Public hospitals and rehabilitation centres treat muscles, joints and nerves with strong magnetic pulses. Today a therapist often holds the applicator for the whole session. They need a wheeled pulsed magnetic stimulator for physiotherapy, with an articulated arm that holds the applicator over a lying or seated patient. One therapist rolls it between rooms, places the applicator, and turns to other work. The applicator must stay put, and must come off without tools for treatment by hand.

Buyers purchase by tender and compare price, compliance with IEC 60601-1 and upkeep. Their own technicians must be able to adjust wear and reach the electrics. We expect 200 machines a year. A tender price near €22,000 allows a production cost of €8,000.

The cart carries a 24 V touch computer, 292 × 188 × 30 mm, with VESA 75 holes, and takes a mains cord with a C19 connector.

We assemble electronics, weld and machine. Regional suppliers cast, forge, stamp, mould, print, extrude, form plastics, cut and fold sheet, wind coils and springs, and coat.

| Need | Target or limit |
|---|---|
| Peak field at the coil | 2.5 T |
| Pulses at full strength | 15 Hz in trains, 3 Hz on average |
| Highest rate, reduced strength | 20 Hz |
| Mains | 230 V, 2,000 W |
| Load at the applicator's face, besides the applicator | 1.8 kg, held in every pose |
| Reach past the cart's rear, face down 900 mm above the floor | 600 mm |
| Hand force to place the applicator | 100 N |
| Face against skin | 43 °C |
| Passes a clear opening | 700 mm wide, 2,000 mm high |
| Depth on the floor | 750 mm |
| Mass | 75 kg |
| Tilt without tipping | 10° parked, 5° in use |
| Push without tipping, up to 1.5 m high | 15 % of weight |
| Shelf load | 40 N |
| Push on the screen's upper edge | 50 N |

## Design

**What has to be held, and where**

1. **Arm lengths.** I choose a shoulder 1,085 mm above the floor, links of 480 and 270 mm, and 236 mm from wrist to applicator face. With the face down at 900 mm, the wrist is 51 mm above the shoulder and √(750² − 51²) = 748 mm out. A forearm 100 mm longer would reach further, but take the pull at the elbow past the hand force.
2. **Worst moment.** I estimate 2.0 kg for the lower link, 1.3 for the forearm, 0.6 for the wrist, and 1.3 for stem and applicator. With 1.8 kg at the face, the straight, level arm loads the shoulder with 46 N·m: 27.9 from the lower link and everything hung at the elbow, 18.2 from the forearm's own lean.

**Getting the pulse out of a 2 kW socket**

3. **Stored energy.** The coil needs about 7 kA, which no mains supply gives directly. A 180 µF capacitor at 1.8 kV stores ½CV² = 292 J and discharges through a thyristor. Thrown away each time, that is 292 × 15 = 4.4 kW. A diode therefore returns the second half wave, and the loss falls to an estimated 89 J. The 1,500 J/s charger then keeps up with 1,500 / 89 ≈ 16.8 Hz. The charger draws 1,900 W. Pump, touch computer, fans and relay take 25 + 12 + 10 + 2 = 49 W from the 24 V supply.
4. **Cooling a live coil.** About 52 J a pulse heats coil and hose: 208 W at 4 Hz. Air would need openings beside live copper, and water conducts. Silicone oil runs through a 3.5 mm stainless tube inside the litz winding. Resin, a polycarbonate disc and the shell put 1.5 + 1 + 3 = 5.5 mm between copper and skin. Pulsing pauses at 41 °C.

**An arm that stays where it is let go**

5. **Spring and friction.** Motors would add drives and controls that the cost aim can't carry. A counterweight 200 mm behind the shoulder would need 27.9 / (9.81 × 0.2) = 14.2 kg, which takes the cart's estimated 67 kg past the mass limit. Friction alone would need 46 N·m, and lifting the straight, level arm by its elbow would then take (46 + 46) / 0.48 = 192 N. So a spiral spring carries the lower link's lean, and friction the rest. Its two strips, side by side and each 12.25 × 3 × 545 mm, together give Ebt³θ / 12l = 33 N·m at 90°.
6. **Friction rings.** In each hub a laminate ring slips on a hard steel ring. Both are bonded to their links, so no key adds play. Four disc springs press shoulder and elbow with 1,990 N: 1,990 × (0.3 × 39.3 + 0.8 for the bush flange) ≈ 25 N·m. A sunk wing knob adds force for treatment. At about 5.6 kN the shoulder holds 70 N·m, more than the 46 of an arm with both strips broken.

| Axis | Needs, N·m | Holds, N·m |
|---|---|---|
| Swivel, on a 5° floor | 46 × sin 5° = 4.0 | about 7 |
| Shoulder, link at 42°, forearm level | 27.9 sin 42° + 18.2 − 15.4 = 21.5 | 25 |
| Elbow | 18.2 | 25 |
| Wrist | 6.8 | 1,200 N × 0.3 × 33.8 mm = 12 |
| Ball joint | 4.1 | about 5.7 |

7. **Bearings and links.** The swivel pin runs in two bushes 120 mm apart, so 46 N·m becomes 0.38 kN on each. The links are A356 castings. The forearm is cast hollow, because its mass loads both spring and friction.
8. **Last joint.** A 40 mm ball lets the face lie flat on the body. A threaded collar sets its drag. A thumb screw releases the applicator.

**A narrow cart under a long arm**

9. **Width.** The front casters stand at ±275 mm and their pedals, ahead of the wheels, swing 70 mm out: 690 mm, or 5 mm free each side in the opening. Pedals behind the wheels would swing 88 mm out and make 726 mm. Casters 45 mm further in would pass more easily, but bear a push of only 12 % at 1.5 m. The front needs the same 45 mm, so the base reaches ahead of the skin on both sides of it.
10. **Weight low down.** Capacitor, charger, pump and tank stand in the lower cabinet, on a 10 mm steel base frame. Electronics at deck height would be easier to reach, but would raise the centre of mass. The controller does sit high, on a drop-down hatch.
11. **Chassis.** Folded 2 mm steel sides and inner wall are welded to a 4 mm floor tray. This needs no tools of its own, where a moulded body would need large ones. A rolled 3 mm aluminium skin forms front and deck.
12. **Shelf and screen.** At the shelf's edge 40 N makes 40 × 0.418 = 16.7 N·m. Gussets lead it into the sides, since the wall is only 2 mm. The screen stands on a 4 mm steel bracket: 50 N × 178 mm on 203 mm³ is 44 MPa at the bend.

**Keeping pulse, oil and signals apart**

13. **Hose.** Two high-voltage cables with oil cores and earthed screens share a 24 mm hose with the signal cable. It hangs free of the arm, so no hub has to pass it. It ends in one keyed socket with self-sealing oil couplings.
14. **Cart wiring.** Pulse leads, oil tubes and looms rise through the spine, in clamps and clips that are reached through a covered opening just above them. Stop button, plug, cover switch and coil cut-out form one stop chain. When it opens, the capacitor discharges through a resistor.

**Bought parts**

Casters, touch computer, charger, supply, capacitor, thyristor module, pump, tank, radiator, fans, connectors, springs, bushes and litz.

**Making 200 a year**

- **Sheet parts:** laser and brake. Screws in thin sheet get clinch nuts.
- **Pedestal, shoulder body, two links, wrist:** sand cast, then machined at the joints. Patterns suit this volume better than dies. The shapes need draft.
- **Pins, axles, collars, ball parts:** turned. One axle serves three joints.
- **Base cover:** ABS, thermoformed with 3° draft.
- **Applicator shells:** PC-ABS, the one pair of moulds. They need closed, insulating skins with posts inside.
- **Hose cuff:** printed PA12.

**Assembly**

1. Weld bosses into the base frame; fit casters, cover and welded chassis.
2. Fit clamps, socket and shelf arms, then deck frame, skin, arm socket, pedestal and hatch.
3. Load the cabinet from the rear: power stage, upper tray, pump and tank, rear panel with cooler.
4. Lay looms, close spine and cabinet, fit shelf and screen.
5. Bond the friction rings. Build the arm from the shoulder outward, and keep grease out of the hubs.
6. As shoulder and elbow are built, set each one's drag with a force gauge, then fit its lock knob.
7. Pot the coil, close the applicator, fill, bleed and test.

At service, the lock nuts take up ring wear. Hatch, spine cover and cabinet cover come off with ordinary keys.

**Check against the brief**

| Target | Verdict |
|---|---|
| 2.5 T | To be tested; estimate 2.8 T |
| 15 Hz full, 3 Hz average, 20 Hz reduced | To be tested; estimates 16.8, 4 and 25 Hz |
| 230 V, 2,000 W | Met, about 1,960 W with the supply's losses |
| 1.8 kg in every pose | To be tested; on a level floor the shoulder has 16 % in hand at a friction of 0.3. At 0.25 it holds only 1,990 × (0.25 × 39.3 + 0.8) = 21.1 N·m, so its nut must be tightened. On a 5° slope the shoulder needs about 23.3 N·m; 25 N·m of drag exceeds that by only 7 %, on estimated masses, so its knob must be locked there |
| Reach 600 mm | Met, 477 + 748 − 605 = 620 mm past the rear pedals |
| Hand force 100 N | Missed at the elbow: with the lower link upright, raising the level forearm by the applicator, face down, takes (18.2 − 6.8 + 25) / 0.27 = 135 N with full load. Even the least drag that holds, 18.2 N·m, would make it 110 N, so the elbow needs a balance spring too, which isn't in the model yet. At the shoulder, to be tested; with full load (21.5 + 25) / 0.48 = 97 N when the leaning arm is drawn upright by the elbow alone, with the forearm level. A forearm 100 mm longer, with the drag that it needs, would take (26.2 + 26.5) / 0.48 = 110 N. About 76 N with applicator and hose. The masses may err by more than the 3 N in hand, so the pull must be measured |
| 43 °C | To be tested; pauses at 41 °C |
| Opening | Met, 690 mm wide, which leaves 5 mm each side, and 1,750 mm high with the forearm leaning back |
| Depth 750 mm | Met, 660 mm over pedals |
| 75 kg | To be weighed; budget 58 kg, estimate about 67 kg |
| Tilt 10° and 5° | To be tested; estimates 22° and 15° |
| Push of 15 % | To be tested; casters 45 mm further in at sides and front would bear about 12 % at 1.5 m, just below the elbow. Where they stand, the cart bears (0.12 × 1,500 + 45) / 1,500 = 15 % there, with nothing in hand, on an estimated centre of mass. That centre must be measured, and ballast put in the base, on the side away from the edge that the cart tips over, if the push falls short; ballast under the centre of mass wouldn't raise the percentage. The arm also needs a no-pushing sign, which has still to be drawn |
| Shelf 40 N, screen 50 N | To be tested; the bracket's bend sees 44 MPa |
| Tool-free removal | Met by thumb screw and latching plug |
| €8,000 | Not costed, and open until parts and hours are priced; served by the unpowered arm, sand castings, folded chassis and single pair of moulds |
| IEC 60601-1 | Not shown; leakage currents, insulation and single faults must be worked through, then type-tested |
| Touch computer, C19 cord | Met, four bracket holes at 75 × 75 mm and a C20 inlet |

More drag would help the shoulder but tip the cart sooner. With full load, drawing the arm upright by the elbow takes 97 N. On casters 45 mm further in, the cart would bear only about 95 N of this pull; the wide stance adds 67 × 9.81 × 0.045 = 30 N·m against tipping, over 10 N at the elbow. That leaves little in hand, so the therapist's other hand must carry the applicator; to be tested. The balance spring should last indefinitely in swings to 60°, but only some 40,000 swings to a stop. That too needs a test. With a single strip, a break with the knob released would drop the arm, and the hub has no room for a catch. The spring is therefore two strips side by side, each half as wide. At 68°, the worst lean, the strip that is left gives 12.5 N·m, and full load is 27.9 sin 68° + 18.2 − 12.5 − 25 = 6.6 N·m short: a hand on the applicator can hold that, but the knob must be locked before the arm is let go. Nothing enforces that, so the hazard stays open: a spring of more, narrower strips must be worked out before release.

design.py (build123d, millimetres) builds the pieces and their assembly, and ends with product, the parts list, where each made piece names the folder of its shop programs. Its other words: bodies: what moves as one, the first standing still; joins: how the copies of a body hold; joints: a tree, each at 0 in the pose drawn; holds_by: the pair that keeps a setting, or hand, or load; stops: copies that meet at the end of a range; springs: their two ends; cables: drawn only; order: each copy with the way it comes from, and how far; show: about six seconds of the product at work; in_place: wound, tied or threaded where it sits; carries: the load of its use; yearly: how many are made in a year; spec: the ratings, loads, sizes and flows of such a product; turn: leaves its place by turning; drives: what moves each axis; tools: tool points with their payload. Part 1 of 4:

FILE: design.py
"""Pulsed magnetic stimulator for physiotherapy: a cart with a sprung, lockable friction arm that ends in a ball joint, and a potted, oil-cooled litz coil."""

import functools
import math
from bisect import bisect
from itertools import accumulate

from build123d import *


# ---------------------------------------------------------------- sizes: base
WHEEL_D, TRAIL, CASTER_H = 75, 25, 100
CASTERS = [(-275, 15, 120), (275, 15, 178), (-260, 535, 72), (260, 535, 100)]  # x, y, the way it trails
SKIRT_Z, BASE_Z, BASE_WALL, BASE_DRAFT = 90, 122, 3, 3
BASE_PLAN = [(186, 3.5), (206, -26), (325, -26), (325, 75), (196, 116), (196, 440), (338, 516), (265, 606), (174, 574)]  # passes the skin on both sides
BASE_WINDOW = (162, 20, 488, 12)  # half width, from y, to y, corner radius
FRAME_T, FRAME_Z = 10, 109
FRAME_PLAN = [(196, 16), (216, -12), (303, -12), (303, 50), (165, 100), (165, 470), (285, 510), (285, 560)]
FRAME_WINDOW = (118, 70, 515, 25)
BASE_BOLTS = [(s * 140, y) for y in (35, 85, 445) for s in (-1, 1)]
BOSS = [(6, 0), (17.5, 0), (18, 0.5), (18, 9), (11, 9), (11, 17.5), (10.5, 18), (6, 18)]

# ---------------------------------------------------------------- sizes: body
SKIN_HALF, SKIN_T, SKIN_R, DECK_Z, DECK_END = 175, 3, 30, 1000, 540
SIDE_X, WALL_T, SPINE_Y, HOUSING_Z, HOUSING_Y = 170, 2, 60, 875, 500
INNER_X, TRAY_T = SIDE_X - WALL_T, 4
TRAY_Z, UNDER_DECK = BASE_Z + TRAY_T, DECK_Z - SKIN_T
STUDS, FLANGE_Y = [(s * 152, z) for z in (200, 560) for s in (-1, 1)], SKIN_T + 1
DECK_SCREW_Z, DECK_SIDE_SCREWS, DECK_REAR_SCREWS = 981, (145, 302), (-75, 30, 135)
DECK_FRAME_T, CLINCH_HOLE = 3, {3: 4.2, 4: 5.4}
WAY_HALF, WAY_H, WAY_R, WAYS_Z = 135, 172, 15, (150, 385)  # windows in the spine for air and looms
SERVICE_WAY, SPINE_COVER_T = (125, 755, 850, 12), 3  # in the spine's back, over the clips and clamps: half width, from z, to z, corner radius
SPINE_COVER_SCREWS = [(s * 133, z) for s in (-1, 1) for z in (770, 835)]
BUTTON_Y = 110  # the stop button, on the right side below the screen
HATCH_T, HATCH_X, HATCH_WAY = 1.5, 35, (120, 215, 458, 10)  # under the controller: half width, from y, to y, corner radius
HATCH_Z, HATCH_SCREWS = HOUSING_Z - HATCH_T, [(HATCH_X + x, y) for y in (205, 468) for x in (-105, 0, 105)]
SPINE_VENTS, SPINE_VENT_D, SPINE_VENT_PITCH = [(14, 50, 174, 256), (14, 50, 416, 476)], 4.5, 7
COVER_T, COVER_TOP, COVER_SLOPE, CABINET_Y = 1.2, 644, 29.5, 495
COVER_VENTS, COVER_VENT_D, COVER_VENT_PITCH = [(127, 286, 163, 318), (127, 286, 427, 494)], 9, 12
COVER_SCREW_Y, COVER_SCREWS = 76, (165, 350, 535)
REAR_SCREW_X, REAR_SCREWS, REAR_TOP = 154, (160, 300, 335), 395
REAR_Y, HOOK_T = CABINET_Y - COVER_T, 3
LIP_Y, LIP_Z, REAR_FLANGE = 505, 376, 24  # the roof drips off outside the rear panel and its fuse holders
REAR_FOOT_SCREWS = [(x, 477) for x in (-110, 0, 110)]
SHELF_Z, SHELF_T, SHELF_HALF, SHELF_END = 677, 8, 217, 478
SHELF_ARM_X, POST_Y, POST_H, POST_WASHER_T, ROD_Z = 155, 350, 37, 1, 705
POST_Z = SHELF_Z + SHELF_T + POST_WASHER_T
SHELF_SCREWS = [(s * SHELF_ARM_X, z) for s in (-1, 1) for z in (SHELF_Z - 15, SHELF_Z - 5)]
GUSSET_T, GUSSET_AT = 8, SPINE_Y - WALL_T
POST = [(2.75, 0), (7.5, 0), (7.5, POST_H - 0.3), (7.2, POST_H), (2.75, POST_H)]
PEDESTAL_HALF, PEDESTAL_NOSE, PEDESTAL_TAIL, PEDESTAL_KNEE = 56, 59, 445, 200
PEDESTAL_H, PEDESTAL_LOW, PEDESTAL_WALL, PEDESTAL_DRAFT, LUG_H = 118, 44, 4, 1.5, 8
PEDESTAL_SCREWS = [(s * 43, y) for y in (130, 405) for s in (-1, 1)]
BRACKET_T, BRACKET_SCREWS = 4, [(s * 19, y) for y in (150, 178) for s in (-1, 1)]
SCREEN_CABLE_Y = 164
SCREEN_W, SCREEN_H, SCREEN_DEPTH, SCREEN_TILT, SCREEN_FOOT = 292, 188, 30, 27, (44, 1123)
VESA = [(x, y) for x in (-37.5, 37.5) for y in (-37.5, 37.5)]  # VESA 75, M4

# ---------------------------------------------------------------- sizes: arm
ARM_X, ARM_Y, SHOULDER_H, LOWER_L, FOREARM_L = -125, 477, 85, 480, 270
SWIVEL, ELBOW, WRIST = 1.5, 57, 57
SWIVEL_RANGE, SHOULDER_RANGE, ELBOW_RANGE, WRIST_RANGE, TILT_RANGE, STEM_RANGE = 150, 90, 135, 100, 30, 170
HUB_R, WRIST_R, HUB_HALF, WRIST_FLAT, SEAM, FOOT_Z = 43, 38, 41.5, 24, 0.75, 77.5
CLEAR_R, LOWER_CLEAR_R, WRIST_CLEAR_R = 45, 48, 40
LARGE_RING, SMALL_RING = (36.5, 42), (31, 36.5)  # a friction ring's pilot and outer radius
PLATE_T, DISC_T, RING_PLAY = 1.5, 1, 0.1
RING_X = (PLATE_T + DISC_T) / 2
LARGE_CHAMBER, SMALL_CHAMBER, CHAMBER_X, BUSH_X, KEYED_X, RECESS_D = 56, 44, 24.5, 34, 13, 36
PIN_D, SEAT_D, BUSH_FLANGE, AXLE_AF, HEX_MOUTH, LEAD_IN = 25, 28, 1.5, 17, 20.5, 0.5
SEAT_T, STOP_PLAY, AXLE_END, AXLE_TAP = 2, 0.5, 33.5, 14
STRIP_W, STRIP_T, SPIRAL_R, SPIRAL_PITCH = 12.25, 3, 13.7, 3.8  # each of the balance spring's two strips
TRACK_R, TRACK_W, TRACK_HALF = 34.5, 10, 156  # the room for its outer turn, which leaves a boss for the stop dowel
SPIRAL = [TRACK_R - STRIP_T / 2, 28, *(SPIRAL_R + SPIRAL_PITCH / 2 * k for k in range(6, -1, -1))]  # its radius at each half turn, from the clamp inward
GRIP_AT, GRIP_HALF, GRIP_T, GRIP_W = 45, 21, 3.5, 24  # the clamp on its outer end: angle from the rear, half its arc, thickness and width
GRIP_R, GRIP_SCREWS, GRIP_SCREW_L, STRIP_X = TRACK_R - STRIP_T, (-7.5, 7.5), 12, 0.3 - CHAMBER_X
GRIP_X, GRIP_HEAD_R, SUNK_D = STRIP_X + GRIP_W / 2, GRIP_R - GRIP_T + GRIP_SCREW_L, 9  # SUNK_D: countersink for ISO 10642 M4
THRUST_BORE, THRUST_D, THRUST_T, THRUST_X = 35, 52, 4, 26.5  # needle thrust bearing AXK 3552 between two AS washers
LOCK_R, LOCK_X, LOCK_T, LOCK_TOP, LOCK_SCREW_X, WING_W = 29, THRUST_X + THRUST_T, 5, 48, 41.5, 16  # the lock knob is sunk, and its wing follows the hub's dome
LOCK = [(3, AXLE_END + 1), (7, AXLE_END + 1), (7, LOCK_X), (LOCK_R - 0.5, LOCK_X), (LOCK_R, LOCK_X + 0.5), (LOCK_R, LOCK_TOP - 9), (5.5, LOCK_TOP, 50),
        (5.5, LOCK_SCREW_X), (3, LOCK_SCREW_X)]
LARGE_STOP, SMALL_STOP = (32.5, 6, 30, 7.5), (27, 6, 24, 5)  # a dowel's radius from the axis, its diameter and length, and the depth of its slot
GROOVE_D, GROOVE_AT, GROOVE_W, CAP_SLOT = 37, 3.6, 2, 20
PRY_W, PRY_DEPTH, FLAT_D = 6, 1.2, 56  # the notch under a cap's rim, and the flat that it lies in
# Steps in a joint's right half, as diameter and floor: for a lock knob and its bearing, or for a star knob
LOCK_STEPS = [(2 * LOCK_R + 1, LOCK_X - 0.5), (THRUST_D + 0.5, THRUST_X), (RECESS_D, KEYED_X)]
STAR_STEPS = [(FLAT_D, WRIST_FLAT), (RECESS_D, KEYED_X)]
SOCKET_L, SOCKET_SCREW_R, PIN_DEPTH = 134, 22.5, 27
FLOAT_HOLE, FLOAT_BORE, FLOAT_DEPTH = 5.5, 9.5, 2.5  # the housing's floor locates the socket, and its collar floats 0.75 on its screws
STOP_R, STOP_W, STOP_HALF, STOP_H = 20.75, 6, 9, 6.5  # the lug on the socket's collar
SOCKET = [(14.5, -SOCKET_L), (15.45, -SOCKET_L), (15.95, 0.5 - SOCKET_L), (15.95, 0), (28, 0), (28, 5.5), (27.5, 6), (14.5, 6),
          (14, 5.5), (14, -15), (13, -16), (13, 22 - SOCKET_L), (14, 21 - SOCKET_L), (14, 0.5 - SOCKET_L)]
PIN_END = -SOCKET_L - 0.5
SWIVEL_PIN = [(0, PIN_END - 25), (4.7, PIN_END - 25), (6, PIN_END - 23.7), (6, PIN_END), (11.97, PIN_END), (12.47, PIN_END + 0.5),
              (12.47, 7.5), (12.53, 8), (12.53, 6.5 + PIN_DEPTH), (12, 7.5 + PIN_DEPTH), (0, 7.5 + PIN_DEPTH)]
PIN_AF, WASHER_T = 10, 4
AXLE = [(0, -39.5), (15, -39.5), (15.5, -39), (15.5, -35.5), (12.47, -35.5), (12.47, -25), (11.97, -CHAMBER_X), (10.2, -CHAMBER_X),
        (10.2, KEYED_X - 3.5), (8, KEYED_X - 1), (6, KEYED_X - 1), (6, AXLE_END - 1.3), (4.7, AXLE_END), (0, AXLE_END)]
CAP = [(0, 0), (17, 0), (17, -5.4), (17.8, -5.4), (18.4, -4.5), (18.4, -4.1), (17.9, -3.55), (17.9, 0), (19.5, 0), (19.5, 0.8), (18, 1.6), (0, 2.2)]
STEM_X, NECK_Z, BALL_Z, BALL_R, STEM_END, KEY_R = -20, 52, 78, 33, 165, 17.3
COLLAR_Z, COLLAR_GAP = 94, 1  # the gap is the collar's room for setting
BALL_FLOOR, BALL_SPRING_H, BALL_SPRINGS, SET_SCREW_Z = 57, 1.8, 3, 89
BALL_TOP = COLLAR_Z - COLLAR_GAP
BALL = [(4.5, NECK_Z), (20.32, NECK_Z), (29.4, BALL_TOP, BALL_R), (26.3, BALL_TOP), (26, BALL_TOP - 0.3), (26, 86), (26.3, 86), (26.3, 83), (24, 83),
        (24, BALL_FLOOR + 2.5), (21.5, BALL_FLOOR), (4.5, BALL_FLOOR)]
COLLAR = [(23.55, 85.5), (25, 85.5), (26, 86.5), (26, 92), (24.9, 92), (24.9, COLLAR_Z), (28.86, COLLAR_Z), (24.6, 100, BALL_R), (20.3, 100),
          (20.3, COLLAR_Z), (23.05, COLLAR_Z), (23.05, 86)]
STEM_R, THUMB_Z = 20, STEM_END - 14
PIVOT_Z, PIVOT_R, NECK_R, NECK_FILLET, STEM_FROM, SEAT_GAP = 83, 20, 9, 2, 111, 20  # the stem's ball and neck
SPIGOT_D, SPIGOT_L, THUMB_L, THUMB_TIP = 20, 24, 14, 0.25
KEY_L, KEY_W, KEY_Z, KEY_PLAY, KEY_SLOT = 28, 6, -3.2, 0.05, 6.5  # parallel key DIN 6885 B, across the spigot
SPIGOT_AF, SPIGOT_HEAD = 28, 5  # the spigot's hexagon, in its socket inside the back shell
VEE_R, VEE_LEAD = 6.2, 0.6  # the spigot's groove lies this far ahead of the thumb screw, whose cone so draws the shell onto the stem
VEE_Z, THUMB_X = THUMB_Z - STEM_END + VEE_LEAD, VEE_R + VEE_LEAD + THUMB_TIP + THUMB_L
# Sections of the cast links: z along the link, from x, to x, x of the widest line, half depth, fullness toward -x, +x and y.
HUB_ROWS = [(14, -45.5, 5, 0, 40.7, 2.3, 2.3, 2), (27, -41.5, 5, -1, 33.5, 2.3, 2.3, 2)]
LOWER_ROWS = [(38, -36, 7, -7, 24, 2.5, 2.8, 2.3), (47, -30.5, 9, -10, 18.6, 3, 3.2, 3), (60, -23.5, 13, -5, 17.5, 3.8, 3.8, 3.8),
              (80, -16.5, 16, 0, 17.5, 4.5, 4.5, 4.5), (105, -14, 17, 1.5, 17.5, 4.5, 4.5, 4.5), (150, -14, 17, 1.5, 17.5, 4.5, 4.5, 4.5)]
FOREARM_ROWS = [(38, -39, 3.5, -10, 24, 2.6, 2.6, 2.3), (49, -38, -3, -20, 19.5, 3.2, 3, 3), (64, -38, -4, -21, 19, 4, 4, 4),
                (85, -38, -4, -21, 19, 4.5, 4.5, 4.5), (130, -38, -4, -21, 19, 4.5, 4.5, 4.5)]
FOREARM_TIP_ROWS = [(12, -29, 5, 0, 36, 3, 2.3, 2), (24, -30, 4.5, -2, 29.5, 3, 2.4, 2.1), (34, -31, 0.5, -11, 21.5, 3.4, 3, 2.8), (45, -33, -2, -17, 18.5, 4, 4, 3.8),
                    (70, -35, -3, -19, 18.5, 4.5, 4.5, 4.5), (115, -36, -3.5, -20, 18.5, 4.5, 4.5, 4.5)]
# The forearm's hollow, 4 inside its skin, and the prints of its core, which leave windows in the seams (from z, to z, half depth)
HOLLOW_ROWS = [(23, -20, -6, -13, 9, 2.5, 2.5, 2.5), (34, -24, -6, -15, 12, 2.6, 2.6, 2.6), (48, -32, -7.5, -20, 14.5, 3, 3, 3), (64, -34, -8, -21, 15, 3.6, 3.6, 3.6),
               (130, -34, -8, -21, 15, 4, 4, 4)]
HOLLOW_TIP_ROWS = [(22, -18, -6, -12, 8, 2.5, 2.5, 2.5), (33, -21, -6, -13.5, 11, 2.8, 2.8, 2.8), (45, -28.5, -6.5, -17.5, 14, 3.4, 3.4, 3.4),
                   (70, -31, -7, -19, 14.5, 4, 4, 4), (115, -32, -7.5, -20, 14.5, 4, 4, 4)]
PRINTS, PRINT_X = [(21, 33, 7), (FOREARM_L - 29, FOREARM_L - 20, 7)], (-25, 10)
SHOULDER_ROWS = [(38, -35, 8, -5, 25, 2.2, 2.3, 2), (47, -29, 13, -7, 21.5, 2, 2, 2), (58, -25.5, 21, -2, 22.5, 2, 2, 2), (68, -25.5, 25.5, 0, 25.5, 2, 2, 2),
                 (FOOT_Z, -27.3, 27.3, 0, 27.3, 2, 2, 2), (FOOT_Z + 2.5, -28, 28, 0, 28, 2, 2, 2)]
WRIST_ROWS = [(12, -45.5, 5, 0, 36, 5, 2.3, 2), (24, -44, 4.5, -4, 30, 4, 2.4, 2.1), (35, -42, 3, -16, 23, 2.6, 2.2, 2.1), (45, -40.5, 0.5, -20, 20.5, 2, 2, 2),
              (NECK_Z + 2.5, -40.5, 0.5, -20, 20.5, 2, 2, 2)]

# ---------------------------------------------------------------- sizes: applicator
HEAD_R, RIM_Z, SPLIT_Z, FACE_Z, HEAD_WALL, HOSE_Z, HOSE_D, CUFF_END = 81, 43, 60, 71, 3, 41, 24, 110
HEAD_DRAFT, CUFF_HOLE, CUFF_FROM, EAR_Z, EAR_T = 1, 28.3, 61, 45, 5
CUFF_SCREWS = [(s * 19, CUFF_FROM + 5) for s in (-1, 1)]
LITZ, TUBE_D, TUBE_WALL = 5.6, 3.5, 0.25  # square litz round an oil tube
COIL_PITCH, COIL_STRAIGHT, TAIL_Z, TAIL_X, TAIL_END = 6, 6, 37, 7.5, 10
POTTING_R, FACE_RESIN, BACK_RESIN, TAIL_RESIN, NOSE = 60, 1.5, 2.5, 3, (15, 40, 29)  # the nose holds the barbs: half width, to y, from z
DISC_Z = FACE_Z - HEAD_WALL - 1
FRONT_Z = DISC_Z - FACE_RESIN - LITZ / 2
COIL_Z = FRONT_Z - COIL_PITCH
POTTING_Z, LOOP_Z = COIL_Z - LITZ / 2 - BACK_RESIN, TAIL_Z - LITZ / 2 - TAIL_RESIN
# A double pancake of 14 turns: the (x, z) of its short straights, which half circles join. It runs inward in the back layer and outward in the front one
LAYER = [x for k in range(7) for x in (17.5 + COIL_PITCH * k, -14.5 - COIL_PITCH * k)]
BACK_LAYER = [x for k in range(5, -1, -1) for x in LAYER[2 * k:2 * k + 2]]
COIL_RUNS = [(TAIL_X, TAIL_Z), (BACK_LAYER[0], TAIL_Z), *((x, COIL_Z) for x in (*BACK_LAYER, 11)), *((x, FRONT_Z) for x in (-8, *LAYER)), (LAYER[-1], TAIL_Z), (-TAIL_X, TAIL_Z)]
LOOPS = [((x + math.copysign(TAIL_X, x)) / 2, (abs(x) - TAIL_X) / 2) for x in (BACK_LAYER[0], LAYER[-1])]  # middle and radius of each tail's loop
PADS, PAD_Z = [(-20, -40), (20, -40), (-34, 28), (34, 28)], POTTING_Z - 2.3  # the potting presses the pads from 3 to 2.3
# Each sensor lies over the copper, with 1.5 of resin between: one on the winding's back, one under the face, and the cut-out on the oil's outlet
SENSOR_AT, FILM_X, FILM_Y = (0, -49, COIL_Z - LITZ / 2 - FACE_RESIN), -24, (-60, -20)
CUTOUT_AT = (LOOPS[0][0], -COIL_STRAIGHT / 2 - LOOPS[0][1], TAIL_Z - LITZ / 2 - FACE_RESIN)
LED_Y, LED_BOARD_Z, LED_SCREW_X = -68, 57, 12
BARB_Y, BARB_L, CUP_D, CUP_L, CABLE_D = 0, 26, 6.4, 6, 10
BARB = [(CUP_D / 2, 0), (5, 0), (5, 11), (2.75, 11), (2.75, 18), (2, 18), (2, 22), (2.3, 22), (1.9, BARB_L), (1.5, BARB_L), (1.5, TAIL_END - BARB_Y),
        (TUBE_D / 2 + 0.025, TAIL_END - BARB_Y), (TUBE_D / 2 + 0.025, CUP_L), (CUP_D / 2, CUP_L)]
FERRULE = [(5, 7), (5.5, 7), (5.5, 12), (4.3, 13.5), (4.3, 25), (3.8, 25), (3.8, 13.3), (5, 11.8)]  # as crimped on a cable's litz and core

# ---------------------------------------------------------------- sizes: power stage and cooling
CAP_X, CAP_R, CAP_FROM, BUS_Y, BUS_T = -80, 58, 70, 286, 3
BUS_Z = TRAY_Z + CAP_R
STRAP_Y, STRAP_HALF, STRAP_T, STRAP_R = (110, 230), 73, 1.5, CAP_R + 2.3  # each strap presses its lining from 3 to 2.3
SINK_X, SINK_L, SINK_Y, RETURN_AT = 80, 150, 234, (90, 240)
CAP_POLES, MODULE_POLES = (CAP_X - 25, CAP_X + 25), (SINK_X - 44, SINK_X, SINK_X + 44)
MODULE_SCREWS = [(SINK_X + x, BUS_Z + z) for x in (-40, 40) for z in (-24, 24)]
SINK_SCREWS = [(SINK_X + x, 250) for x in (-55, 55)]
SNUBBER_X, OUTPUT_RESISTOR_X, TRANSFORMER_X, FIN_PITCH = 35, 67, 135, 16
SUPPLY_AT, TANK_AT, PUMP_AT, RESISTOR_AT, DIODE_AT, PUMP_H = (85, 135), (100, 385), (-20, 385), (85, 287), (-16, 290), 76
TANK_RETURN_Z, LEVEL_L = 110, 50  # the oil comes back under its lowest level, and the level switch's stem reaches down to that level
UPPER_Z, UPPER_Y, LEG_X, UPPER_SCREW_Z, UPPER_SCREWS = 337, 315, 147, 354, (-120, 0, 120)
CHARGER_AT, BLOCK_AT, RELAY_AT, DUMP_AT, BLEEDER_AT, GATE_AT, GROMMETS = (0, 145), (-125, 275), (-62, 262), (30, 255), (40, 294), (120, 262), [(-22, 292), (-125, 230)]
GUARD_SCREWS = [(s * LEG_X, z) for s in (-1, 1) for z in (155, 235)]
GUARD_T, GUARD_HALF, GUARD_FRONT, GUARD_Z, LEG_HALF = 2, 164, 180, (140, 256, 325), 134
FAN_X, FAN_Z, RADIATOR_Y, PORT_X, PORT_Z = (-60, 60), 205, REAR_Y - WALL_T - 25, -122, (160, 250)
FAN_HOLES = [(x, y) for x in (-52.5, 52.5) for y in (-52.5, 52.5)]  # 120 mm fan
INLET_X, SWITCH_X, FUSE_X, EARTH_X, MAINS_Z = -5, -100, -55, 60, 335
INLET_SCREWS, INLET_WAY, SWITCH_WAY = (-21, 21), (25, 33), (22, 30)  # IEC 60320 C20 inlet, snap-in rocker
EARTH_SCREW, MAIN_STUD, COVER_STUD, HATCH_STUD, FLOOR_STUD = (-90, 400), (30, 415), (380, 420), (135, 435), (135, 485)
BLOCK_STUD, TRAY_STUD = (-75, 345), (BLOCK_AT[0], 302)  # earth for the terminal block, on the floor tray; and the upper tray's own
HV_X, TUBES_X, PLUG_Z, INTERLOCK_Z = -25, -88, 932, 368
HV_D, HV_TAIL, LEAD_Z, TUBE_Z, SIGNAL_Z, SHIELD_Z = 52, 42, PLUG_Z + 9, PLUG_Z - 8, PLUG_Z - 19, PLUG_Z + 20
CLIP_Z, CLAMP_Z, CLAMP_H, TWIN = 738, 730, 27, 10  # twin clamps DIN 3015-3; a pair of leads or tubes lies TWIN to each side
CLAMP_Y = SPINE_Y - WALL_T - CLAMP_H / 2
INTERLOCK_SCREWS = [(REAR_SCREW_X, INTERLOCK_Z + z) for z in (-14, 14)]
HV_HOLES = [(x, y) for x in (-26, 26) for y in (-26, 26)]
CONTROL_AT, BOARD_T, STANDOFF_L, LOOM_Y = (80, 270), 1.6, 8, 44
CONTROL_SIZE, GATE_SIZE, LED_SIZE = (140, 90), (60, 45), (32, 12)
# Where each unit stands, and its screws from there.
EARS = {"supply": (SUPPLY_AT, [(-72, 0), (72, 0)]), "tank": (TANK_AT, [(-51, 22), (51, -22)]), "pump": (PUMP_AT, [(0, -38), (0, 38)]),
        "charger": (CHARGER_AT, [(x, y) for x in (-146, 146) for y in (-45, 45)]), "block": (BLOCK_AT, [(-22, 0), (22, 0)]),
        "relay": (RELAY_AT, [(0, -25), (0, 25)]), "dump": (DUMP_AT, [(-18, -18), (18, 18)]), "bleeder": (BLEEDER_AT, [(-20, -10), (20, 10)]),
        "resistor": (RESISTOR_AT, [(-18, -18), (18, 18)]), "diode": (DIODE_AT, [(-22, 0), (22, 0)])}
FLOOR_UNITS = ("supply", "tank", "pump", "resistor", "diode")

PX, PY, PZ, NX, NY, NZ = (1, 0, 0), (0, 1, 0), (0, 0, 1), (-1, 0, 0), (0, -1, 0), (0, 0, -1)
UP = (Align.CENTER, Align.CENTER, Align.MIN)
CUT = Mode.SUBTRACT


# ---------------------------------------------------------------- features
def at(point, way=PZ):
    """A place whose z points this way."""
    return Location(Plane(point, x_dir=PY if way[0] else PX, z_dir=way))


def polar(r, angle):
    return r * math.cos(math.radians(angle)), r * math.sin(math.radians(angle))


def both_sides(half):
    return [*half, *((-x, y) for x, y in reversed(half))]


def screws_of(*units):
    return [(EARS[u][0][0] + x, EARS[u][0][1] + y) for u in units for x, y in EARS[u][1]]


def board_holes(size, centre=(0, 0)):
    return [(centre[0] + sx * (size[0] / 2 - 5), centre[1] + sy * (size[1] / 2 - 5)) for sx in (-1, 1) for sy in (-1, 1)]


def block(x0, x1, y0, y1, z0, z1, mode=Mode.ADD):
    with Locations(((x0 + x1) / 2, (y0 + y1) / 2, (z0 + z1) / 2)):
        Box(abs(x1 - x0), abs(y1 - y0), abs(z1 - z0), mode=mode)


def pegs(points, way, d, length, mode=Mode.ADD):
    with Locations(*(at(p, way) for p in points)):
        Cylinder(d / 2, length, align=UP, mode=mode)


def holes(points, way, d, depth):
    pegs(points, way, d, depth, CUT)


def tapped(points, way, d, pitch, depth):
    """Blind threads, each over its tap drill's hole."""
    core = d - pitch
    with Locations(*(at(p, way) for p in points)):
        add(turned_solid([(0, 0), (d / 2, 0), (d / 2, depth), (core / 2, depth), (core / 2, depth + 3 * pitch), (0, depth + 3 * pitch + 0.3 * core)]), mode=CUT)


def reamed(points, way, d, depth):
    """Blind holes for pressed dowels, each over its drill's hole."""
    core = round(d - 0.2, 1)
    with Locations(*(at(p, way) for p in points)):
        add(turned_solid([(0, 0), (d / 2, 0), (d / 2, depth), (core / 2, depth), (core / 2, depth + 0.5), (0, depth + 0.5 + 0.3 * core)]), mode=CUT)


def lead_ins(points, way, d, size=LEAD_IN):
    """Chamfers on the mouths of holes."""
    with Locations(*(at(p, way) for p in points)):
        Cone(d / 2 + size, d / 2, size, align=UP, mode=CUT)


def outline(points, plane=Plane.XY, radii=None):
    """A polygon; radii gives each corner's radius, or one for all."""
    radii = [radii or 0] * len(points) if not isinstance(radii, list) else radii
    with BuildSketch() as sketch:
        area = sum(a[0] * b[1] - a[1] * b[0] for a, b in zip(points, [*points[1:], points[0]]))
        Polygon(*(points if area > 0 else points[::-1]), align=None)
        for corner, r in zip(points, radii):
            if r:
                fillet(sketch.vertices().sort_by_distance((*corner, 0))[0], r)
    return plane * sketch.sketch


def strip(points, t, r, plane):
    """The section of a bent sheet: one face runs through the points, the metal lies to its left."""
    ways = [(Vector(*b) - Vector(*a)).normalized() for a, b in zip(points, points[1:])]
    pairs = list(zip([ways[0], *ways], [*ways, ways[-1]]))
    other = [tuple(Vector(*p) + Vector(-a.Y - b.Y, a.X + b.X) * (t / (1 + a.dot(b))))[:2] for p, (a, b) in zip(points, pairs)]
    turns = [round(a.cross(b).Z, 3) for a, b in pairs]
    near, far = ([0 if not k else r + t if k * side > 0 else r for k in turns] for side in (1, -1))
    return outline([*points, *other[::-1]], plane, [*near, *far[::-1]])


def across_x(x):
    return Plane.YZ.offset(x)


def lathe_section(profile):
    """Half a turned section from (radius, z) points; a third number is the radius of an arc to that point."""
    with BuildSketch(Plane.XZ) as sketch:
        with BuildLine():
            for a, b in zip(profile, [*profile[1:], profile[0]]):
                RadiusArc(a[:2], b[:2], -b[2]) if len(b) > 2 else Line(a[:2], b[:2])
        make_face()
    return sketch.sketch


def turned_solid(profile):
    with BuildPart() as part:
        revolve(lathe_section(profile), Axis.Z)
    return part.part


def ring(bore, d, t):
    return turned_solid([(bore / 2, 0), (d / 2, 0), (d / 2, t), (bore / 2, t)])


def perforation(fields, pitch):
    """Staggered hole centres in fields (from y, to y, from z, to z)."""
    rise = round(pitch * math.sqrt(3) / 2, 1)
    return [(y0 + pitch * (k + row % 2 / 2), z0 + rise * row) for y0, y1, z0, z1 in fields
            for row in range(int((z1 - z0) / rise) + 1) for k in range(int((y1 - y0) / pitch - row % 2 / 2) + 1)]


def circles(centres, d, plane):
    with BuildSketch(plane) as sketch:
        with Locations(*centres):
            Circle(d / 2)
    return sketch.sketch


def pierced(sketch, plane, *patterns):
    """A face with many round holes; a pattern is (centres, diameter)."""
    return Face(sketch.face().outer_wire(), [Wire.make_circle(d / 2, plane.shift_origin(plane.from_local_coords(c))) for centres, d in patterns for c in centres])


def window(half, v0, v1, r, plane=Plane.XY):
    return outline([(-half, v0), (half, v0), (half, v1), (-half, v1)], plane, r)


def hexagon(af, plane=Plane.XY):
    return outline([polar(af / math.sqrt(3), 30 + 60 * k) for k in range(6)], plane)


def arc_slot(r, middle, half, width, plane):
    with BuildSketch(plane) as sketch:
        with BuildLine(mode=Mode.PRIVATE) as line:
            CenterArc((0, 0), r, middle - half, 2 * half)
        SlotArc(line.edge(), width)
    return sketch.sketch


def sector(r0, r1, middle, half):
    """A piece of a ring, with square ends."""
    with BuildSketch() as sketch:
        Circle(r1)
        Circle(r0, mode=CUT)
        add(outline([(0, 0), polar(2 * r1, middle - half), polar(2 * r1, middle + half)]), mode=Mode.INTERSECT)
    return sketch.sketch


def other_hand(shape):
    return shape.mirror(Plane.YZ)


def socket_screws():
    return [polar(SOCKET_SCREW_R, a) for a in (30, 150, 230, 310)]


# Sheet that is thinner than its screws gets clinch nuts, M4: the way that they face, and the places where they stand
CLINCHED = {
    "Inner wall": [*(((-s, 0, 0), [(s * (INNER_X - WALL_T), COVER_SCREW_Y, z) for z in COVER_SCREWS]) for s in (-1, 1)),
                   (NY, [*((x, SPINE_Y - WALL_T, UPPER_SCREW_Z) for x in UPPER_SCREWS), *((x, SPINE_Y - WALL_T, z) for x, z in SPINE_COVER_SCREWS),
                         *((HV_X + x, HOUSING_Y - WALL_T, PLUG_Z + z) for x, z in HV_HOLES)]),
                   (PZ, [(x, y, HOUSING_Z + WALL_T) for x, y in HATCH_SCREWS])],
    "Deck frame": [*(((-s, 0, 0), [(s * (INNER_X - DECK_FRAME_T), y, DECK_SCREW_Z) for y in DECK_SIDE_SCREWS]) for s in (-1, 1)),
                   (NY, [(x, HOUSING_Y - WALL_T - DECK_FRAME_T, DECK_SCREW_Z) for x in DECK_REAR_SCREWS]),
                   (NZ, [(ARM_X + x, ARM_Y + y, UNDER_DECK - DECK_FRAME_T) for x, y in socket_screws()])],
    "Upper tray": [(NZ, [(x, y, UPPER_Z - WALL_T) for x, y in screws_of("charger", "block", "relay", "dump", "bleeder")]),
                   (NY, [(x, UPPER_Y - WALL_T, z) for x, z in GUARD_SCREWS])],
    "Rear panel": [(NY, [(s * REAR_SCREW_X, REAR_Y - WALL_T, z) for s in (-1, 1) for z in REAR_SCREWS])],
}
CLINCH_NUTS = [(sheet, turn, place) for sheet, rows in CLINCHED.items() for turn, places in rows for place in places]


def clinch_holes(sheet, t):
    for turn, places in CLINCHED[sheet]:
        holes(places, tuple(-v for v in turn), CLINCH_HOLE[4], t)


# ---------------------------------------------------------------- base
def base_skin(inset=0.0, below=0.0):
    """The cover's outer body, or that body made smaller all round."""
    plan = both_sides(BASE_PLAN)
    lean = math.tan(math.radians(BASE_DRAFT))
    with BuildPart() as part:
        rim = outline(plan, Plane.XY.offset(SKIRT_Z - below), [9, 12, 12, 12, 7, 9, 12, 14, 25, 25, 14, 12, 9, 7, 12, 12, 12, 9])
        rim = offset(rim, below * lean - inset, mode=Mode.PRIVATE) if inset or below else rim
        extrude(rim, BASE_Z - SKIRT_Z - inset + below, taper=BASE_DRAFT)
        fillet(part.edges().group_by(Axis.Z)[-1], 8 - inset)
    return part.part


def make_base_cover():
    with BuildPart() as part:
        add(base_skin())
        add(base_skin(BASE_WALL, 1), mode=CUT)
        extrude(window(*BASE_WINDOW), BASE_Z, mode=CUT)
    return part.part


def make_base_frame():
    with BuildPart() as part:
        extrude(outline(both_sides(FRAME_PLAN), Plane.XY.offset(FRAME_Z), 12), FRAME_T)
        extrude(window(*FRAME_WINDOW), BASE_Z, mode=CUT)
        holes([(x, y, FRAME_Z) for x, y, _ in CASTERS], PZ, 22.4, FRAME_T)
        holes([(x, y, FRAME_Z) for x, y in BASE_BOLTS], PZ, 8, FRAME_T)
    return part.part


def make_caster_boss():
    return turned_solid(BOSS)


def make_base_spacer():
    return ring(9, 22, BASE_WALL)


def make_caster_stem():
    with BuildPart() as part:
        pegs([(0, 0, 76)], PZ, 10, 20)
        extrude(hexagon(19, Plane.XY.offset(96)), CASTER_H - 96)
        pegs([(0, 0, CASTER_H)], PZ, 12, 15)
    return part.part


def make_caster_body():
    with BuildPart() as part:
        pegs([(TRAIL, -9, WHEEL_D / 2)], PY, 66, 18)
        extrude(outline([(-8, 40), (50, 58), (13, 86), (-12, 86)], Plane.XZ), 9, both=True)
        add(turned_solid([(0, 75.5), (13, 75.5), (14, 78), (14, 94), (12, 96), (0, 96)]))
        holes([(0, 0, 76)], PZ, 10.1, 20)
        holes([(TRAIL, -9, WHEEL_D / 2)], PY, 8.1, 18)
        block(-20, -2, -10, 10, 38, 48, CUT)
    return part.part


def make_caster_pedal():
    with BuildPart() as part:
        extrude(outline([(-46, 17), (-69.5, 17), (-69.5, -17), (-46, -17)], Plane.XY.offset(38), [3, 11, 11, 3]), 10)
        fillet(part.edges().group_by(Axis.Z)[-1], 2.5)
        block(-50, -2, -9, 9, 38, 48)
    return part.part


def make_caster_wheels():
    half = [(4, 9.2), (33.5, 9.2), (33.5, 23.5), (31, 24.5), (0, 26)]
    return turned_solid([*((r, -z) for r, z in half[::-1]), *half])


def make_caster_tyre():
    return turned_solid([(33.5, -7), (35, -7), (WHEEL_D / 2, -4.5, 2.6), (WHEEL_D / 2, 4.5), (35, 7, 2.6), (33.5, 7)])


# ---------------------------------------------------------------- body
@functools.cache
def side_plate():
    edge, flange_from, flange_to, plane = FLANGE_Y + 2 * WALL_T, TRAY_Z + 5, UNDER_DECK - 45, across_x(INNER_X)
    corners = [(edge, BASE_Z), (SPINE_Y, BASE_Z), (SPINE_Y, HOUSING_Z), (HOUSING_Y, HOUSING_Z), (HOUSING_Y, UNDER_DECK), (SKIN_T + 0.5, UNDER_DECK),
               (SKIN_T + 0.5, flange_to + 3), (edge, flange_to + 3)]
    with BuildPart() as part:
        extrude(strip([(SIDE_X - 30, FLANGE_Y), (SIDE_X, FLANGE_Y), (SIDE_X, edge + 1)], WALL_T, WALL_T, Plane.XY.offset(flange_from)), flange_to - flange_from)
        holes([(x, FLANGE_Y, z) for x, z in STUDS if x > 0], PY, 5, WALL_T)
        extrude(window(5, SHELF_Z - 22, ROD_Z + 7, 4, Plane((SHELF_ARM_X, FLANGE_Y + WALL_T, 0), x_dir=PX, z_dir=NY)), WALL_T, mode=CUT)  # for the driver
        plate = outline(corners, plane, [0, 0, 6, 3, 0, SKIN_R - SKIN_T, 0, 0])
        extrude(pierced(plate, plane, (perforation(SPINE_VENTS, SPINE_VENT_PITCH), SPINE_VENT_D), ([(y, DECK_SCREW_Z) for y in DECK_SIDE_SCREWS], 4.5)), WALL_T, dir=PX)
    return part.part


def make_right_side():
    with BuildPart() as part:
        add(side_plate())
        holes([(INNER_X, BUTTON_Y, PLUG_Z)], PX, 16.3, WALL_T)
    return part.part


def make_left_side():
    return other_hand(side_plate())


def make_inner_wall():
    """Back of the spine, floor and rear wall of the upper housing in one."""
    web, rear, flange_from, flange_to = SPINE_Y - WALL_T, HOUSING_Y - WALL_T, TRAY_Z + 6, 590
    with BuildPart() as part:
        extrude(strip([(SPINE_Y, TRAY_Z), (SPINE_Y, HOUSING_Z), (HOUSING_Y, HOUSING_Z), (HOUSING_Y, UNDER_DECK)], WALL_T, WALL_T, across_x(-INNER_X)), 2 * INNER_X)
        for s in (-1, 1):
            block(s * (INNER_X - 2 * WALL_T), s * INNER_X, web, SPINE_Y, TRAY_Z, flange_to + 3, CUT)
        extrude(strip([(-INNER_X, 90), (-INNER_X, web), (INNER_X, web), (INNER_X, 90)], WALL_T, WALL_T, Plane.XY.offset(flange_from)), flange_to - flange_from)
        clinch_holes("Inner wall", WALL_T)
        for z in WAYS_Z:
            extrude(window(WAY_HALF, z, z + WAY_H, WAY_R, Plane.XZ.offset(-SPINE_Y)), WALL_T, mode=CUT)
        extrude(window(*SERVICE_WAY, Plane.XZ.offset(-SPINE_Y)), WALL_T, mode=CUT)
        holes([(x, web, CLAMP_Z) for x in (HV_X, TUBES_X)], PY, 6.6, WALL_T)
        extrude(window(*HATCH_WAY, Plane((HATCH_X, 0, HOUSING_Z))), WALL_T, mode=CUT)
        holes([(x, web, z) for x, z in STUDS], PY, 15, WALL_T)
        holes([(x, web, z) for x, z in SHELF_SCREWS], PY, 5.5, WALL_T)
        holes([(s * SHELF_ARM_X, web, ROD_Z) for s in (-1, 1)], PY, 4.5, WALL_T)
        holes([(ARM_X, ARM_Y, HOUSING_Z)], PZ, 32.2, WALL_T)
        holes([(x, y, HOUSING_Z) for x, y in PEDESTAL_SCREWS[:2]], PZ, 8, WALL_T)  # for the key
        holes([(x, rear, DECK_SCREW_Z) for x in DECK_REAR_SCREWS], PY, 4.5, WALL_T)
        holes([(HV_X, rear, PLUG_Z)], PY, HV_D + 0.5, WALL_T)
    return part.part


def make_spine_cover():
    half, z0, z1, _ = SERVICE_WAY
    with BuildPart() as part:
        extrude(window(half + 18, z0 - 10, z1 + 10, 8, Plane.XZ.offset(-SPINE_Y - SPINE_COVER_T)), SPINE_COVER_T)
        holes([(x, SPINE_Y, z) for x, z in SPINE_COVER_SCREWS], PY, 4.5, SPINE_COVER_T)
    return part.part


def make_hatch():
    """Carries the controller, which comes down with it."""
    half, y0, y1, _ = HATCH_WAY
    with BuildPart() as part:
        extrude(window(half + 8, y0 - 18, y1 + 18, 8, Plane((HATCH_X, 0, HATCH_Z))), HATCH_T)
        holes([(x, y, HATCH_Z) for x, y in HATCH_SCREWS], PZ, 4.5, HATCH_T)
        holes([(x, y, HATCH_Z) for x, y in board_holes(CONTROL_SIZE, CONTROL_AT)], PZ, CLINCH_HOLE[3], HATCH_T)
    return part.part


def make_edge_trim():
    with BuildPart() as part:
        extrude(window(WAY_HALF + 4, -4, WAY_H + 4, WAY_R + 4, Plane.XY.offset(-1)), WALL_T + 2)
        extrude(window(WAY_HALF + 5, -5, WAY_H + 5, WAY_R + 5), WALL_T, mode=CUT)
        extrude(window(WAY_HALF, 0, WAY_H, WAY_R), WALL_T)
        extrude(window(WAY_HALF - 1, 1, WAY_H - 1, WAY_R - 1, Plane.XY.offset(-1)), WALL_T + 2, mode=CUT)
    return part.part


def make_floor_tray():
    plan = [(INNER_X, FLANGE_Y + 2 * WALL_T), (INNER_X, SPINE_Y), (INNER_X - 0.5, SPINE_Y + 2), (INNER_X - 0.5, REAR_Y - 0.8)]
    threads = [*screws_of(*FLOOR_UNITS), *SINK_SCREWS, *REAR_FOOT_SCREWS, (-LEG_X, UPPER_Y + 14), (LEG_X, UPPER_Y + 14), EARTH_SCREW,
               *((CAP_X + s * STRAP_HALF, y) for y in STRAP_Y for s in (-1, 1))]
    with BuildPart() as part:
        extrude(outline(both_sides(plan), Plane.XY.offset(BASE_Z)), TRAY_T)
        holes([(x, y, BASE_Z) for x, y in BASE_BOLTS], PZ, 9, TRAY_T)
        holes([(x, y, BASE_Z) for x, y in threads], PZ, 4, TRAY_T)
        holes([(x, 452, BASE_Z) for x in (-60, 0, 60)], PZ, 8, TRAY_T)  # drains under the cooling loop
    return part.part


def deck_holes(z, t, bush_d):
    holes([(ARM_X, ARM_Y, z)], PZ, 33.5, t)
    holes([(x, y, z) for x, y in PEDESTAL_SCREWS], PZ, 5.5, t)
    holes([(0, SCREEN_CABLE_Y, z)], PZ, bush_d, t)


def make_deck_frame():
    t, front, rear, low = DECK_FRAME_T, 40, HOUSING_Y - WALL_T, UNDER_DECK - 26
    with BuildPart() as part:
        extrude(strip([(INNER_X, low), (INNER_X, UNDER_DECK), (-INNER_X, UNDER_DECK), (-INNER_X, low)], t, t, Plane.XZ.offset(-front)), rear - 2 * t - front, dir=PY)
        block(-INNER_X + 2 * t, -92, rear - 2 * t - 1, rear - 0.5, UNDER_DECK - t, UNDER_DECK)
        extrude(strip([(rear, low), (rear, UNDER_DECK), (rear - 20, UNDER_DECK)], t, t, across_x(-88)), 88 + 155)
        for x0, x1, y0, y1 in ((-145, -60, 70, 400), (60, 145, 70, 460), (-35, 35, 200, 380)):
            extrude(outline([(x0, y0), (x1, y0), (x1, y1), (x0, y1)], Plane.XY.offset(UNDER_DECK - t), 15), t, mode=CUT)
        deck_holes(UNDER_DECK - t, t, 17)
        clinch_holes("Deck frame", t)
    return part.part

def make_skin():
    with BuildPart() as part:
        extrude(strip([(DECK_END, DECK_Z), (0, DECK_Z), (0, SKIRT_Z)], SKIN_T, SKIN_R - SKIN_T, across_x(-SKIN_HALF)), 2 * SKIN_HALF)
        fillet(part.edges().filter_by(Axis.Z).group_by(Axis.Y)[-1], 6)
        fillet(part.edges().filter_by(Axis.Y).group_by(Axis.Z)[0], 2)
        deck_holes(UNDER_DECK, SKIN_T, 14)
        holes([(ARM_X + x, ARM_Y + y, UNDER_DECK) for x, y in socket_screws()], PZ, FLOAT_HOLE, SKIN_T)
    return part.part


def cover_top(y):
    return COVER_TOP - (y - SPINE_Y) * math.tan(math.radians(COVER_SLOPE))


@functools.cache
def make_right_cover():
    """One side of the cabinet's cover, with half of its sloping roof, whose lip laps over the rear panel."""
    r, x, plane = 2, INNER_X + COVER_T, across_x(INNER_X)
    down, out = Vector(0, *polar(1, -COVER_SLOPE)), Vector(0, *polar(1, 90 - COVER_SLOPE))
    front, rear = SPINE_Y + 0.5, CABINET_Y - r - COVER_T
    drop, flat, top = (r + COVER_T) / out.Z, x - r - COVER_T, REAR_TOP - 4
    slope = Plane(Vector(0, front, cover_top(front) - drop) + out * (r + COVER_T), x_dir=PX, z_dir=-down)
    corner = [(y, z) for y, z in perforation([(68, 125, 598, 632)], SPINE_VENT_PITCH) if z < cover_top(y) - 13]
    with BuildPart() as part:
        extrude(strip([(x, rear - 1), (x, CABINET_Y), (x - REAR_FLANGE, CABINET_Y)], COVER_T, r, Plane.XY.offset(TRAY_Z)), top - TRAY_Z)
        extrude(outline([(flat, top), (x - REAR_FLANGE, top), (x - REAR_FLANGE, LIP_Z + 4)], Plane.XZ.offset(-CABINET_Y)), COVER_T, mode=CUT)  # clears the lip in the flat
        holes([(REAR_SCREW_X, REAR_Y, z) for z in REAR_SCREWS], PY, 4.5, COVER_T)
        extrude(strip([(x, -r - COVER_T - 0.02), (x, 0), (0, 0)], COVER_T, r, slope), (rear - front) / down.Y, dir=down)
        extrude(strip([(LIP_Y, LIP_Z), (LIP_Y, cover_top(LIP_Y)), (rear, cover_top(rear))], COVER_T, r, across_x(0)), flat)
        side = outline([(front, BASE_Z), (rear, BASE_Z), (rear, cover_top(rear) - drop), (front, cover_top(front) - drop)], plane)
        extrude(pierced(side, plane, (perforation(COVER_VENTS, COVER_VENT_PITCH), COVER_VENT_D), (corner, SPINE_VENT_D),
                        ([(COVER_SCREW_Y, z) for z in COVER_SCREWS], 4.5)), COVER_T, dir=PX)
    return part.part


def make_left_cover():
    return other_hand(make_right_cover())


def make_rear_panel():
    y = REAR_Y - WALL_T
    with BuildPart() as part:
        extrude(strip([(REAR_Y - 27, TRAY_Z), (REAR_Y, TRAY_Z), (REAR_Y, REAR_TOP)], WALL_T, WALL_T, across_x(-165)), 330)
        holes([(x, v, TRAY_Z) for x, v in REAR_FOOT_SCREWS], PZ, 4.5, WALL_T)
        holes([(x, y, FAN_Z) for x in FAN_X], PY, 114, WALL_T)
        holes([(x + u, y, FAN_Z + v) for x in FAN_X for u, v in FAN_HOLES], PY, 4.5, WALL_T)
        clinch_holes("Rear panel", WALL_T)
        holes([*((INLET_X, y, MAINS_Z + v) for v in INLET_SCREWS), *((x, y, z) for x, z in INTERLOCK_SCREWS)], PY, CLINCH_HOLE[3], WALL_T)
        holes([(REAR_SCREW_X, y, INTERLOCK_Z)], PY, 7, WALL_T)
        for x, (wide, high) in ((INLET_X, INLET_WAY), (SWITCH_X, SWITCH_WAY)):
            extrude(window(wide / 2, -high / 2, high / 2, 0.5, Plane((x, REAR_Y, MAINS_Z), x_dir=PX, z_dir=NY)), WALL_T, mode=CUT)
        holes([(FUSE_X, y, MAINS_Z + v) for v in (-16, 16)], PY, 12.3, WALL_T)
        holes([(EARTH_X, y, MAINS_Z)], PY, 6.4, WALL_T)
    return part.part


def make_cord_hook():
    """Takes the mains cord when the cart is moved."""
    x, z = -INNER_X + 1, (REAR_SCREWS[1] + REAR_SCREWS[2]) / 2
    with BuildPart() as part:
        extrude(strip([(x + 5, CABINET_Y + 48), (x, CABINET_Y + 30), (x, CABINET_Y), (x + 24, CABINET_Y)], HOOK_T, HOOK_T, Plane.XY.offset(z - 27)), 54)
        fillet([e for e in part.edges() if abs(e.length - HOOK_T) < 0.01 and e.center().Y > CABINET_Y + 44], 10)
        holes([(-REAR_SCREW_X, CABINET_Y, v) for v in REAR_SCREWS[1:]], PY, 4.5, HOOK_T)
    return part.part


def make_upper_tray():
    t, z = WALL_T, UPPER_Z - WALL_T
    with BuildPart() as part:
        extrude(strip([(SPINE_Y, UPPER_Z + 28), (SPINE_Y, z), (UPPER_Y - t, z), (UPPER_Y - t, TRAY_Z), (UPPER_Y + 24, TRAY_Z)], t, t, across_x(-160)), 320)
        block(-LEG_HALF, LEG_HALF, UPPER_Y - 2 * t, UPPER_Y + 30, BASE_Z, UPPER_Z, CUT)
        holes([(x, SPINE_Y, UPPER_SCREW_Z) for x in UPPER_SCREWS], PY, 4.5, t)
        holes([(s * LEG_X, UPPER_Y + 14, TRAY_Z) for s in (-1, 1)], PZ, 4.5, t)
        clinch_holes("Upper tray", t)
        holes([(x, y, z) for x, y in board_holes(GATE_SIZE, GATE_AT)], PZ, CLINCH_HOLE[3], t)
        holes([(x, y, z) for x, y in GROMMETS], PZ, 22, t)
    return part.part


def make_guard():
    """Stands between the live parts and the cooling loop; its wings stand behind the cover's vents."""
    back, (low, middle, top) = UPPER_Y + GUARD_T, GUARD_Z
    with BuildPart() as part:
        extrude(strip(both_sides([(GUARD_HALF, GUARD_FRONT), (GUARD_HALF, back)]), GUARD_T, GUARD_T, Plane.XY.offset(low)), top - low)
        extrude(window(LEG_HALF, middle, top + 10, 5, Plane.XZ.offset(-back)), GUARD_T, mode=CUT)
        holes([(x, UPPER_Y, z) for x, z in GUARD_SCREWS], PY, 4.5, GUARD_T)
    return part.part


# ---------------------------------------------------------------- shelf, pedestal, screen
def make_shelf():
    front = SPINE_Y + 2
    with BuildPart() as part:
        with BuildSketch(Plane.XY.offset(SHELF_Z)):
            with BuildLine():
                Line((0, front), (INNER_X, front))
                ThreePointArc((INNER_X, front), (SHELF_HALF - 12, 200), (SHELF_HALF, 330))
                Line((SHELF_HALF, 330), (SHELF_HALF, SHELF_END - 6))
                RadiusArc((SHELF_HALF, SHELF_END - 6), (SHELF_HALF - 6, SHELF_END), -6)
                Line((SHELF_HALF - 6, SHELF_END), (0, SHELF_END))
                mirror(about=Plane.YZ)
            make_face()
        extrude(amount=SHELF_T, dir=PZ)
        holes([(s * SHELF_ARM_X, POST_Y, SHELF_Z) for s in (-1, 1)], PZ, 8.5, SHELF_T)
    return part.part


def make_shelf_arm():
    with BuildPart() as part:
        block(-6, 6, 0, POST_Y + 14 - SPINE_Y, -20, 0)
        tapped([(0, 0, -15), (0, 0, -5)], PY, 5, 0.8, 12)
        tapped([(0, POST_Y - SPINE_Y, 0)], NZ, 5, 0.8, 13)
    return part.part


def make_shelf_gusset():
    """Leads a shelf arm's moment into the side; turned round, it fits the other side."""
    x, plane = INNER_X - SHELF_ARM_X, Plane.XZ.offset(-GUSSET_T / 2)
    with BuildPart() as part:
        extrude(outline([(x, SHELF_Z - 65), (x, SHELF_Z + 55), (-15, SHELF_Z + 55), (-15, SHELF_Z - 65)], plane, [0, 0, 6, 6]), GUSSET_T)
        extrude(circles([(0, z) for z in (*(z for u, z in SHELF_SCREWS if u > 0), ROD_Z)], 5.3, plane), GUSSET_T, mode=CUT)
    return part.part


def make_post():
    with BuildPart() as part:
        revolve(lathe_section(POST), Axis.Z)
        holes([(0, 0, ROD_Z - POST_Z)], NY, 6.1, 8)
    return part.part


def make_side_rod():
    with BuildPart() as part:
        pegs([(0, 0, 0)], PZ, 6, POST_Y - SPINE_Y - 3.5)
        tapped([(0, 0, 0)], PZ, 4, 0.7, 9)
    return part.part


def make_rail():
    with BuildPart() as part:
        with BuildSketch():
            SlotCenterToCenter(2 * SHELF_ARM_X, 15)
        extrude(amount=4)
        holes([(s * SHELF_ARM_X, 0, 0) for s in (-1, 1)], PZ, 5.5, 4)
    return part.part


def pedestal_skin(inset=0.0, below=0.0):
    """The pedestal's outer body, or that body made smaller all round."""
    grow = below * math.tan(math.radians(PEDESTAL_DRAFT)) - inset
    half, centre = PEDESTAL_HALF + grow, PEDESTAL_NOSE + PEDESTAL_HALF
    with BuildPart() as part:
        with BuildSketch(Plane.XY.offset(-below)) as plan:
            with BuildLine():
                ThreePointArc((-half, centre), (0, centre - half), (half, centre))
                FilletPolyline((half, centre), (half, PEDESTAL_TAIL + grow), (-half, PEDESTAL_TAIL + grow), (-half, centre), radius=16 + grow)
            make_face()
        extrude(amount=PEDESTAL_H + 10 + below, dir=PZ, taper=PEDESTAL_DRAFT)
        side = [(0, -10), (PEDESTAL_TAIL + 10, -10), (PEDESTAL_TAIL + 10, PEDESTAL_LOW - inset), (PEDESTAL_KNEE, PEDESTAL_H - inset), (0, PEDESTAL_H - inset)]
        extrude(outline(side, Plane.YZ, [0, 0, 0, 60, 0]), PEDESTAL_HALF + 5, both=True, mode=Mode.INTERSECT)
        walls = [f for f in part.faces() if abs(f.normal_at().Z) < 0.1]
        top = [e for f in walls for e in f.edges() if e.bounding_box().min.Z > 20]
        fillet(top, 9 - inset)
    return part.part


def pedestal_room(below):
    """The hollow, with four lugs for the deck's screws and a pad under the screen."""
    with BuildPart() as room:
        add(pedestal_skin(PEDESTAL_WALL, below))
        with BuildSketch(Plane.XY.offset(-below)):
            with Locations(*((math.copysign(PEDESTAL_HALF, x), y) for x, y in PEDESTAL_SCREWS)):
                SlotCenterToCenter(2 * (PEDESTAL_HALF - PEDESTAL_SCREWS[-1][0]), 18)
        extrude(amount=LUG_H + below, taper=3, mode=CUT)
        with Locations((0, SCREEN_CABLE_Y, PEDESTAL_H - 8)):
            Cone(30, 42, 6, align=UP, mode=CUT)
    return room.part


def make_pedestal():
    with BuildPart() as part:
        add(pedestal_skin())
        add(pedestal_room(1), mode=CUT)
        holes([(x, y, 0) for x, y in PEDESTAL_SCREWS], PZ, 5, LUG_H)
        holes([(x, y, PEDESTAL_H) for x, y in BRACKET_SCREWS], NZ, 5, 10)
        holes([(0, SCREEN_CABLE_Y, PEDESTAL_H)], NZ, 17, 10)
    return part.part


SCREEN = Pos(0, *SCREEN_FOOT) * Rot(90 - SCREEN_TILT, 0, 0) * Pos(0, SCREEN_H / 2, 0)  # z points out of the glass


def make_screen_bracket():
    t, z = BRACKET_T, DECK_Z + PEDESTAL_H
    back = Plane(SCREEN * Pos(0, 0, -SCREEN_DEPTH - t))
    top = (SCREEN * Pos(0, -45, -SCREEN_DEPTH)).position
    heel = top.Y - (top.Z - z) * math.tan(math.radians(SCREEN_TILT))
    with BuildPart() as part:
        extrude(strip([(top.Y, top.Z), (heel, z), (BRACKET_SCREWS[-1][1] + 10, z)], t, 6, across_x(-38)), 76)
        extrude(window(47, -47, 47, 6, back), t)
        extrude(circles(VESA, 4.5, back), t, mode=CUT)
        extrude(circles([(0, 0)], 24, back), t, mode=CUT)
        holes([(x, y, z) for x, y in BRACKET_SCREWS], PZ, 5.5, t)
        holes([(0, SCREEN_CABLE_Y, z)], PZ, 14, t)
    return part.part


def make_screen_case():
    with BuildPart() as part:
        extrude(window(SCREEN_W / 2, -SCREEN_H / 2, SCREEN_H / 2, 9, Plane.XY.offset(-15)), 15)
        fillet(part.edges().group_by(Axis.Z)[0], 6)
        extrude(window(95, -52, 62, 14, Plane.XY.offset(-SCREEN_DEPTH)), 15)
        fillet(part.edges().group_by(Axis.Z)[0], 4)
        extrude(window(SCREEN_W / 2 - 1.2, 1.2 - SCREEN_H / 2, SCREEN_H / 2 - 1.2, 8), -3, mode=CUT)
        for x in (-9, 9, 27):
            block(x - 7, x + 7, SCREEN_H / 2 - 1, SCREEN_H / 2 + 1.5, -7, -3)
        block(-35, 25, -SCREEN_H / 2 - 1.5, 1 - SCREEN_H / 2, -7, -3)
        holes([(x, y, -SCREEN_DEPTH) for x, y in VESA], PZ, 4, 8)
    return part.part


def make_screen_bezel():
    with BuildPart() as part:
        extrude(window(SCREEN_W / 2 - 1.2, 1.2 - SCREEN_H / 2, SCREEN_H / 2 - 1.2, 8), -3)
        block(-127.5, 127.5, -73, 73, -3, 0, CUT)
        holes([(-33, SCREEN_H / 2 - 13, 0)], NZ, 5, 0.6)  # the camera's window
    return part.part


def make_screen_panel():
    with BuildPart() as part:
        block(-127.5, 127.5, -73, 73, -3, 0)
    return part.part
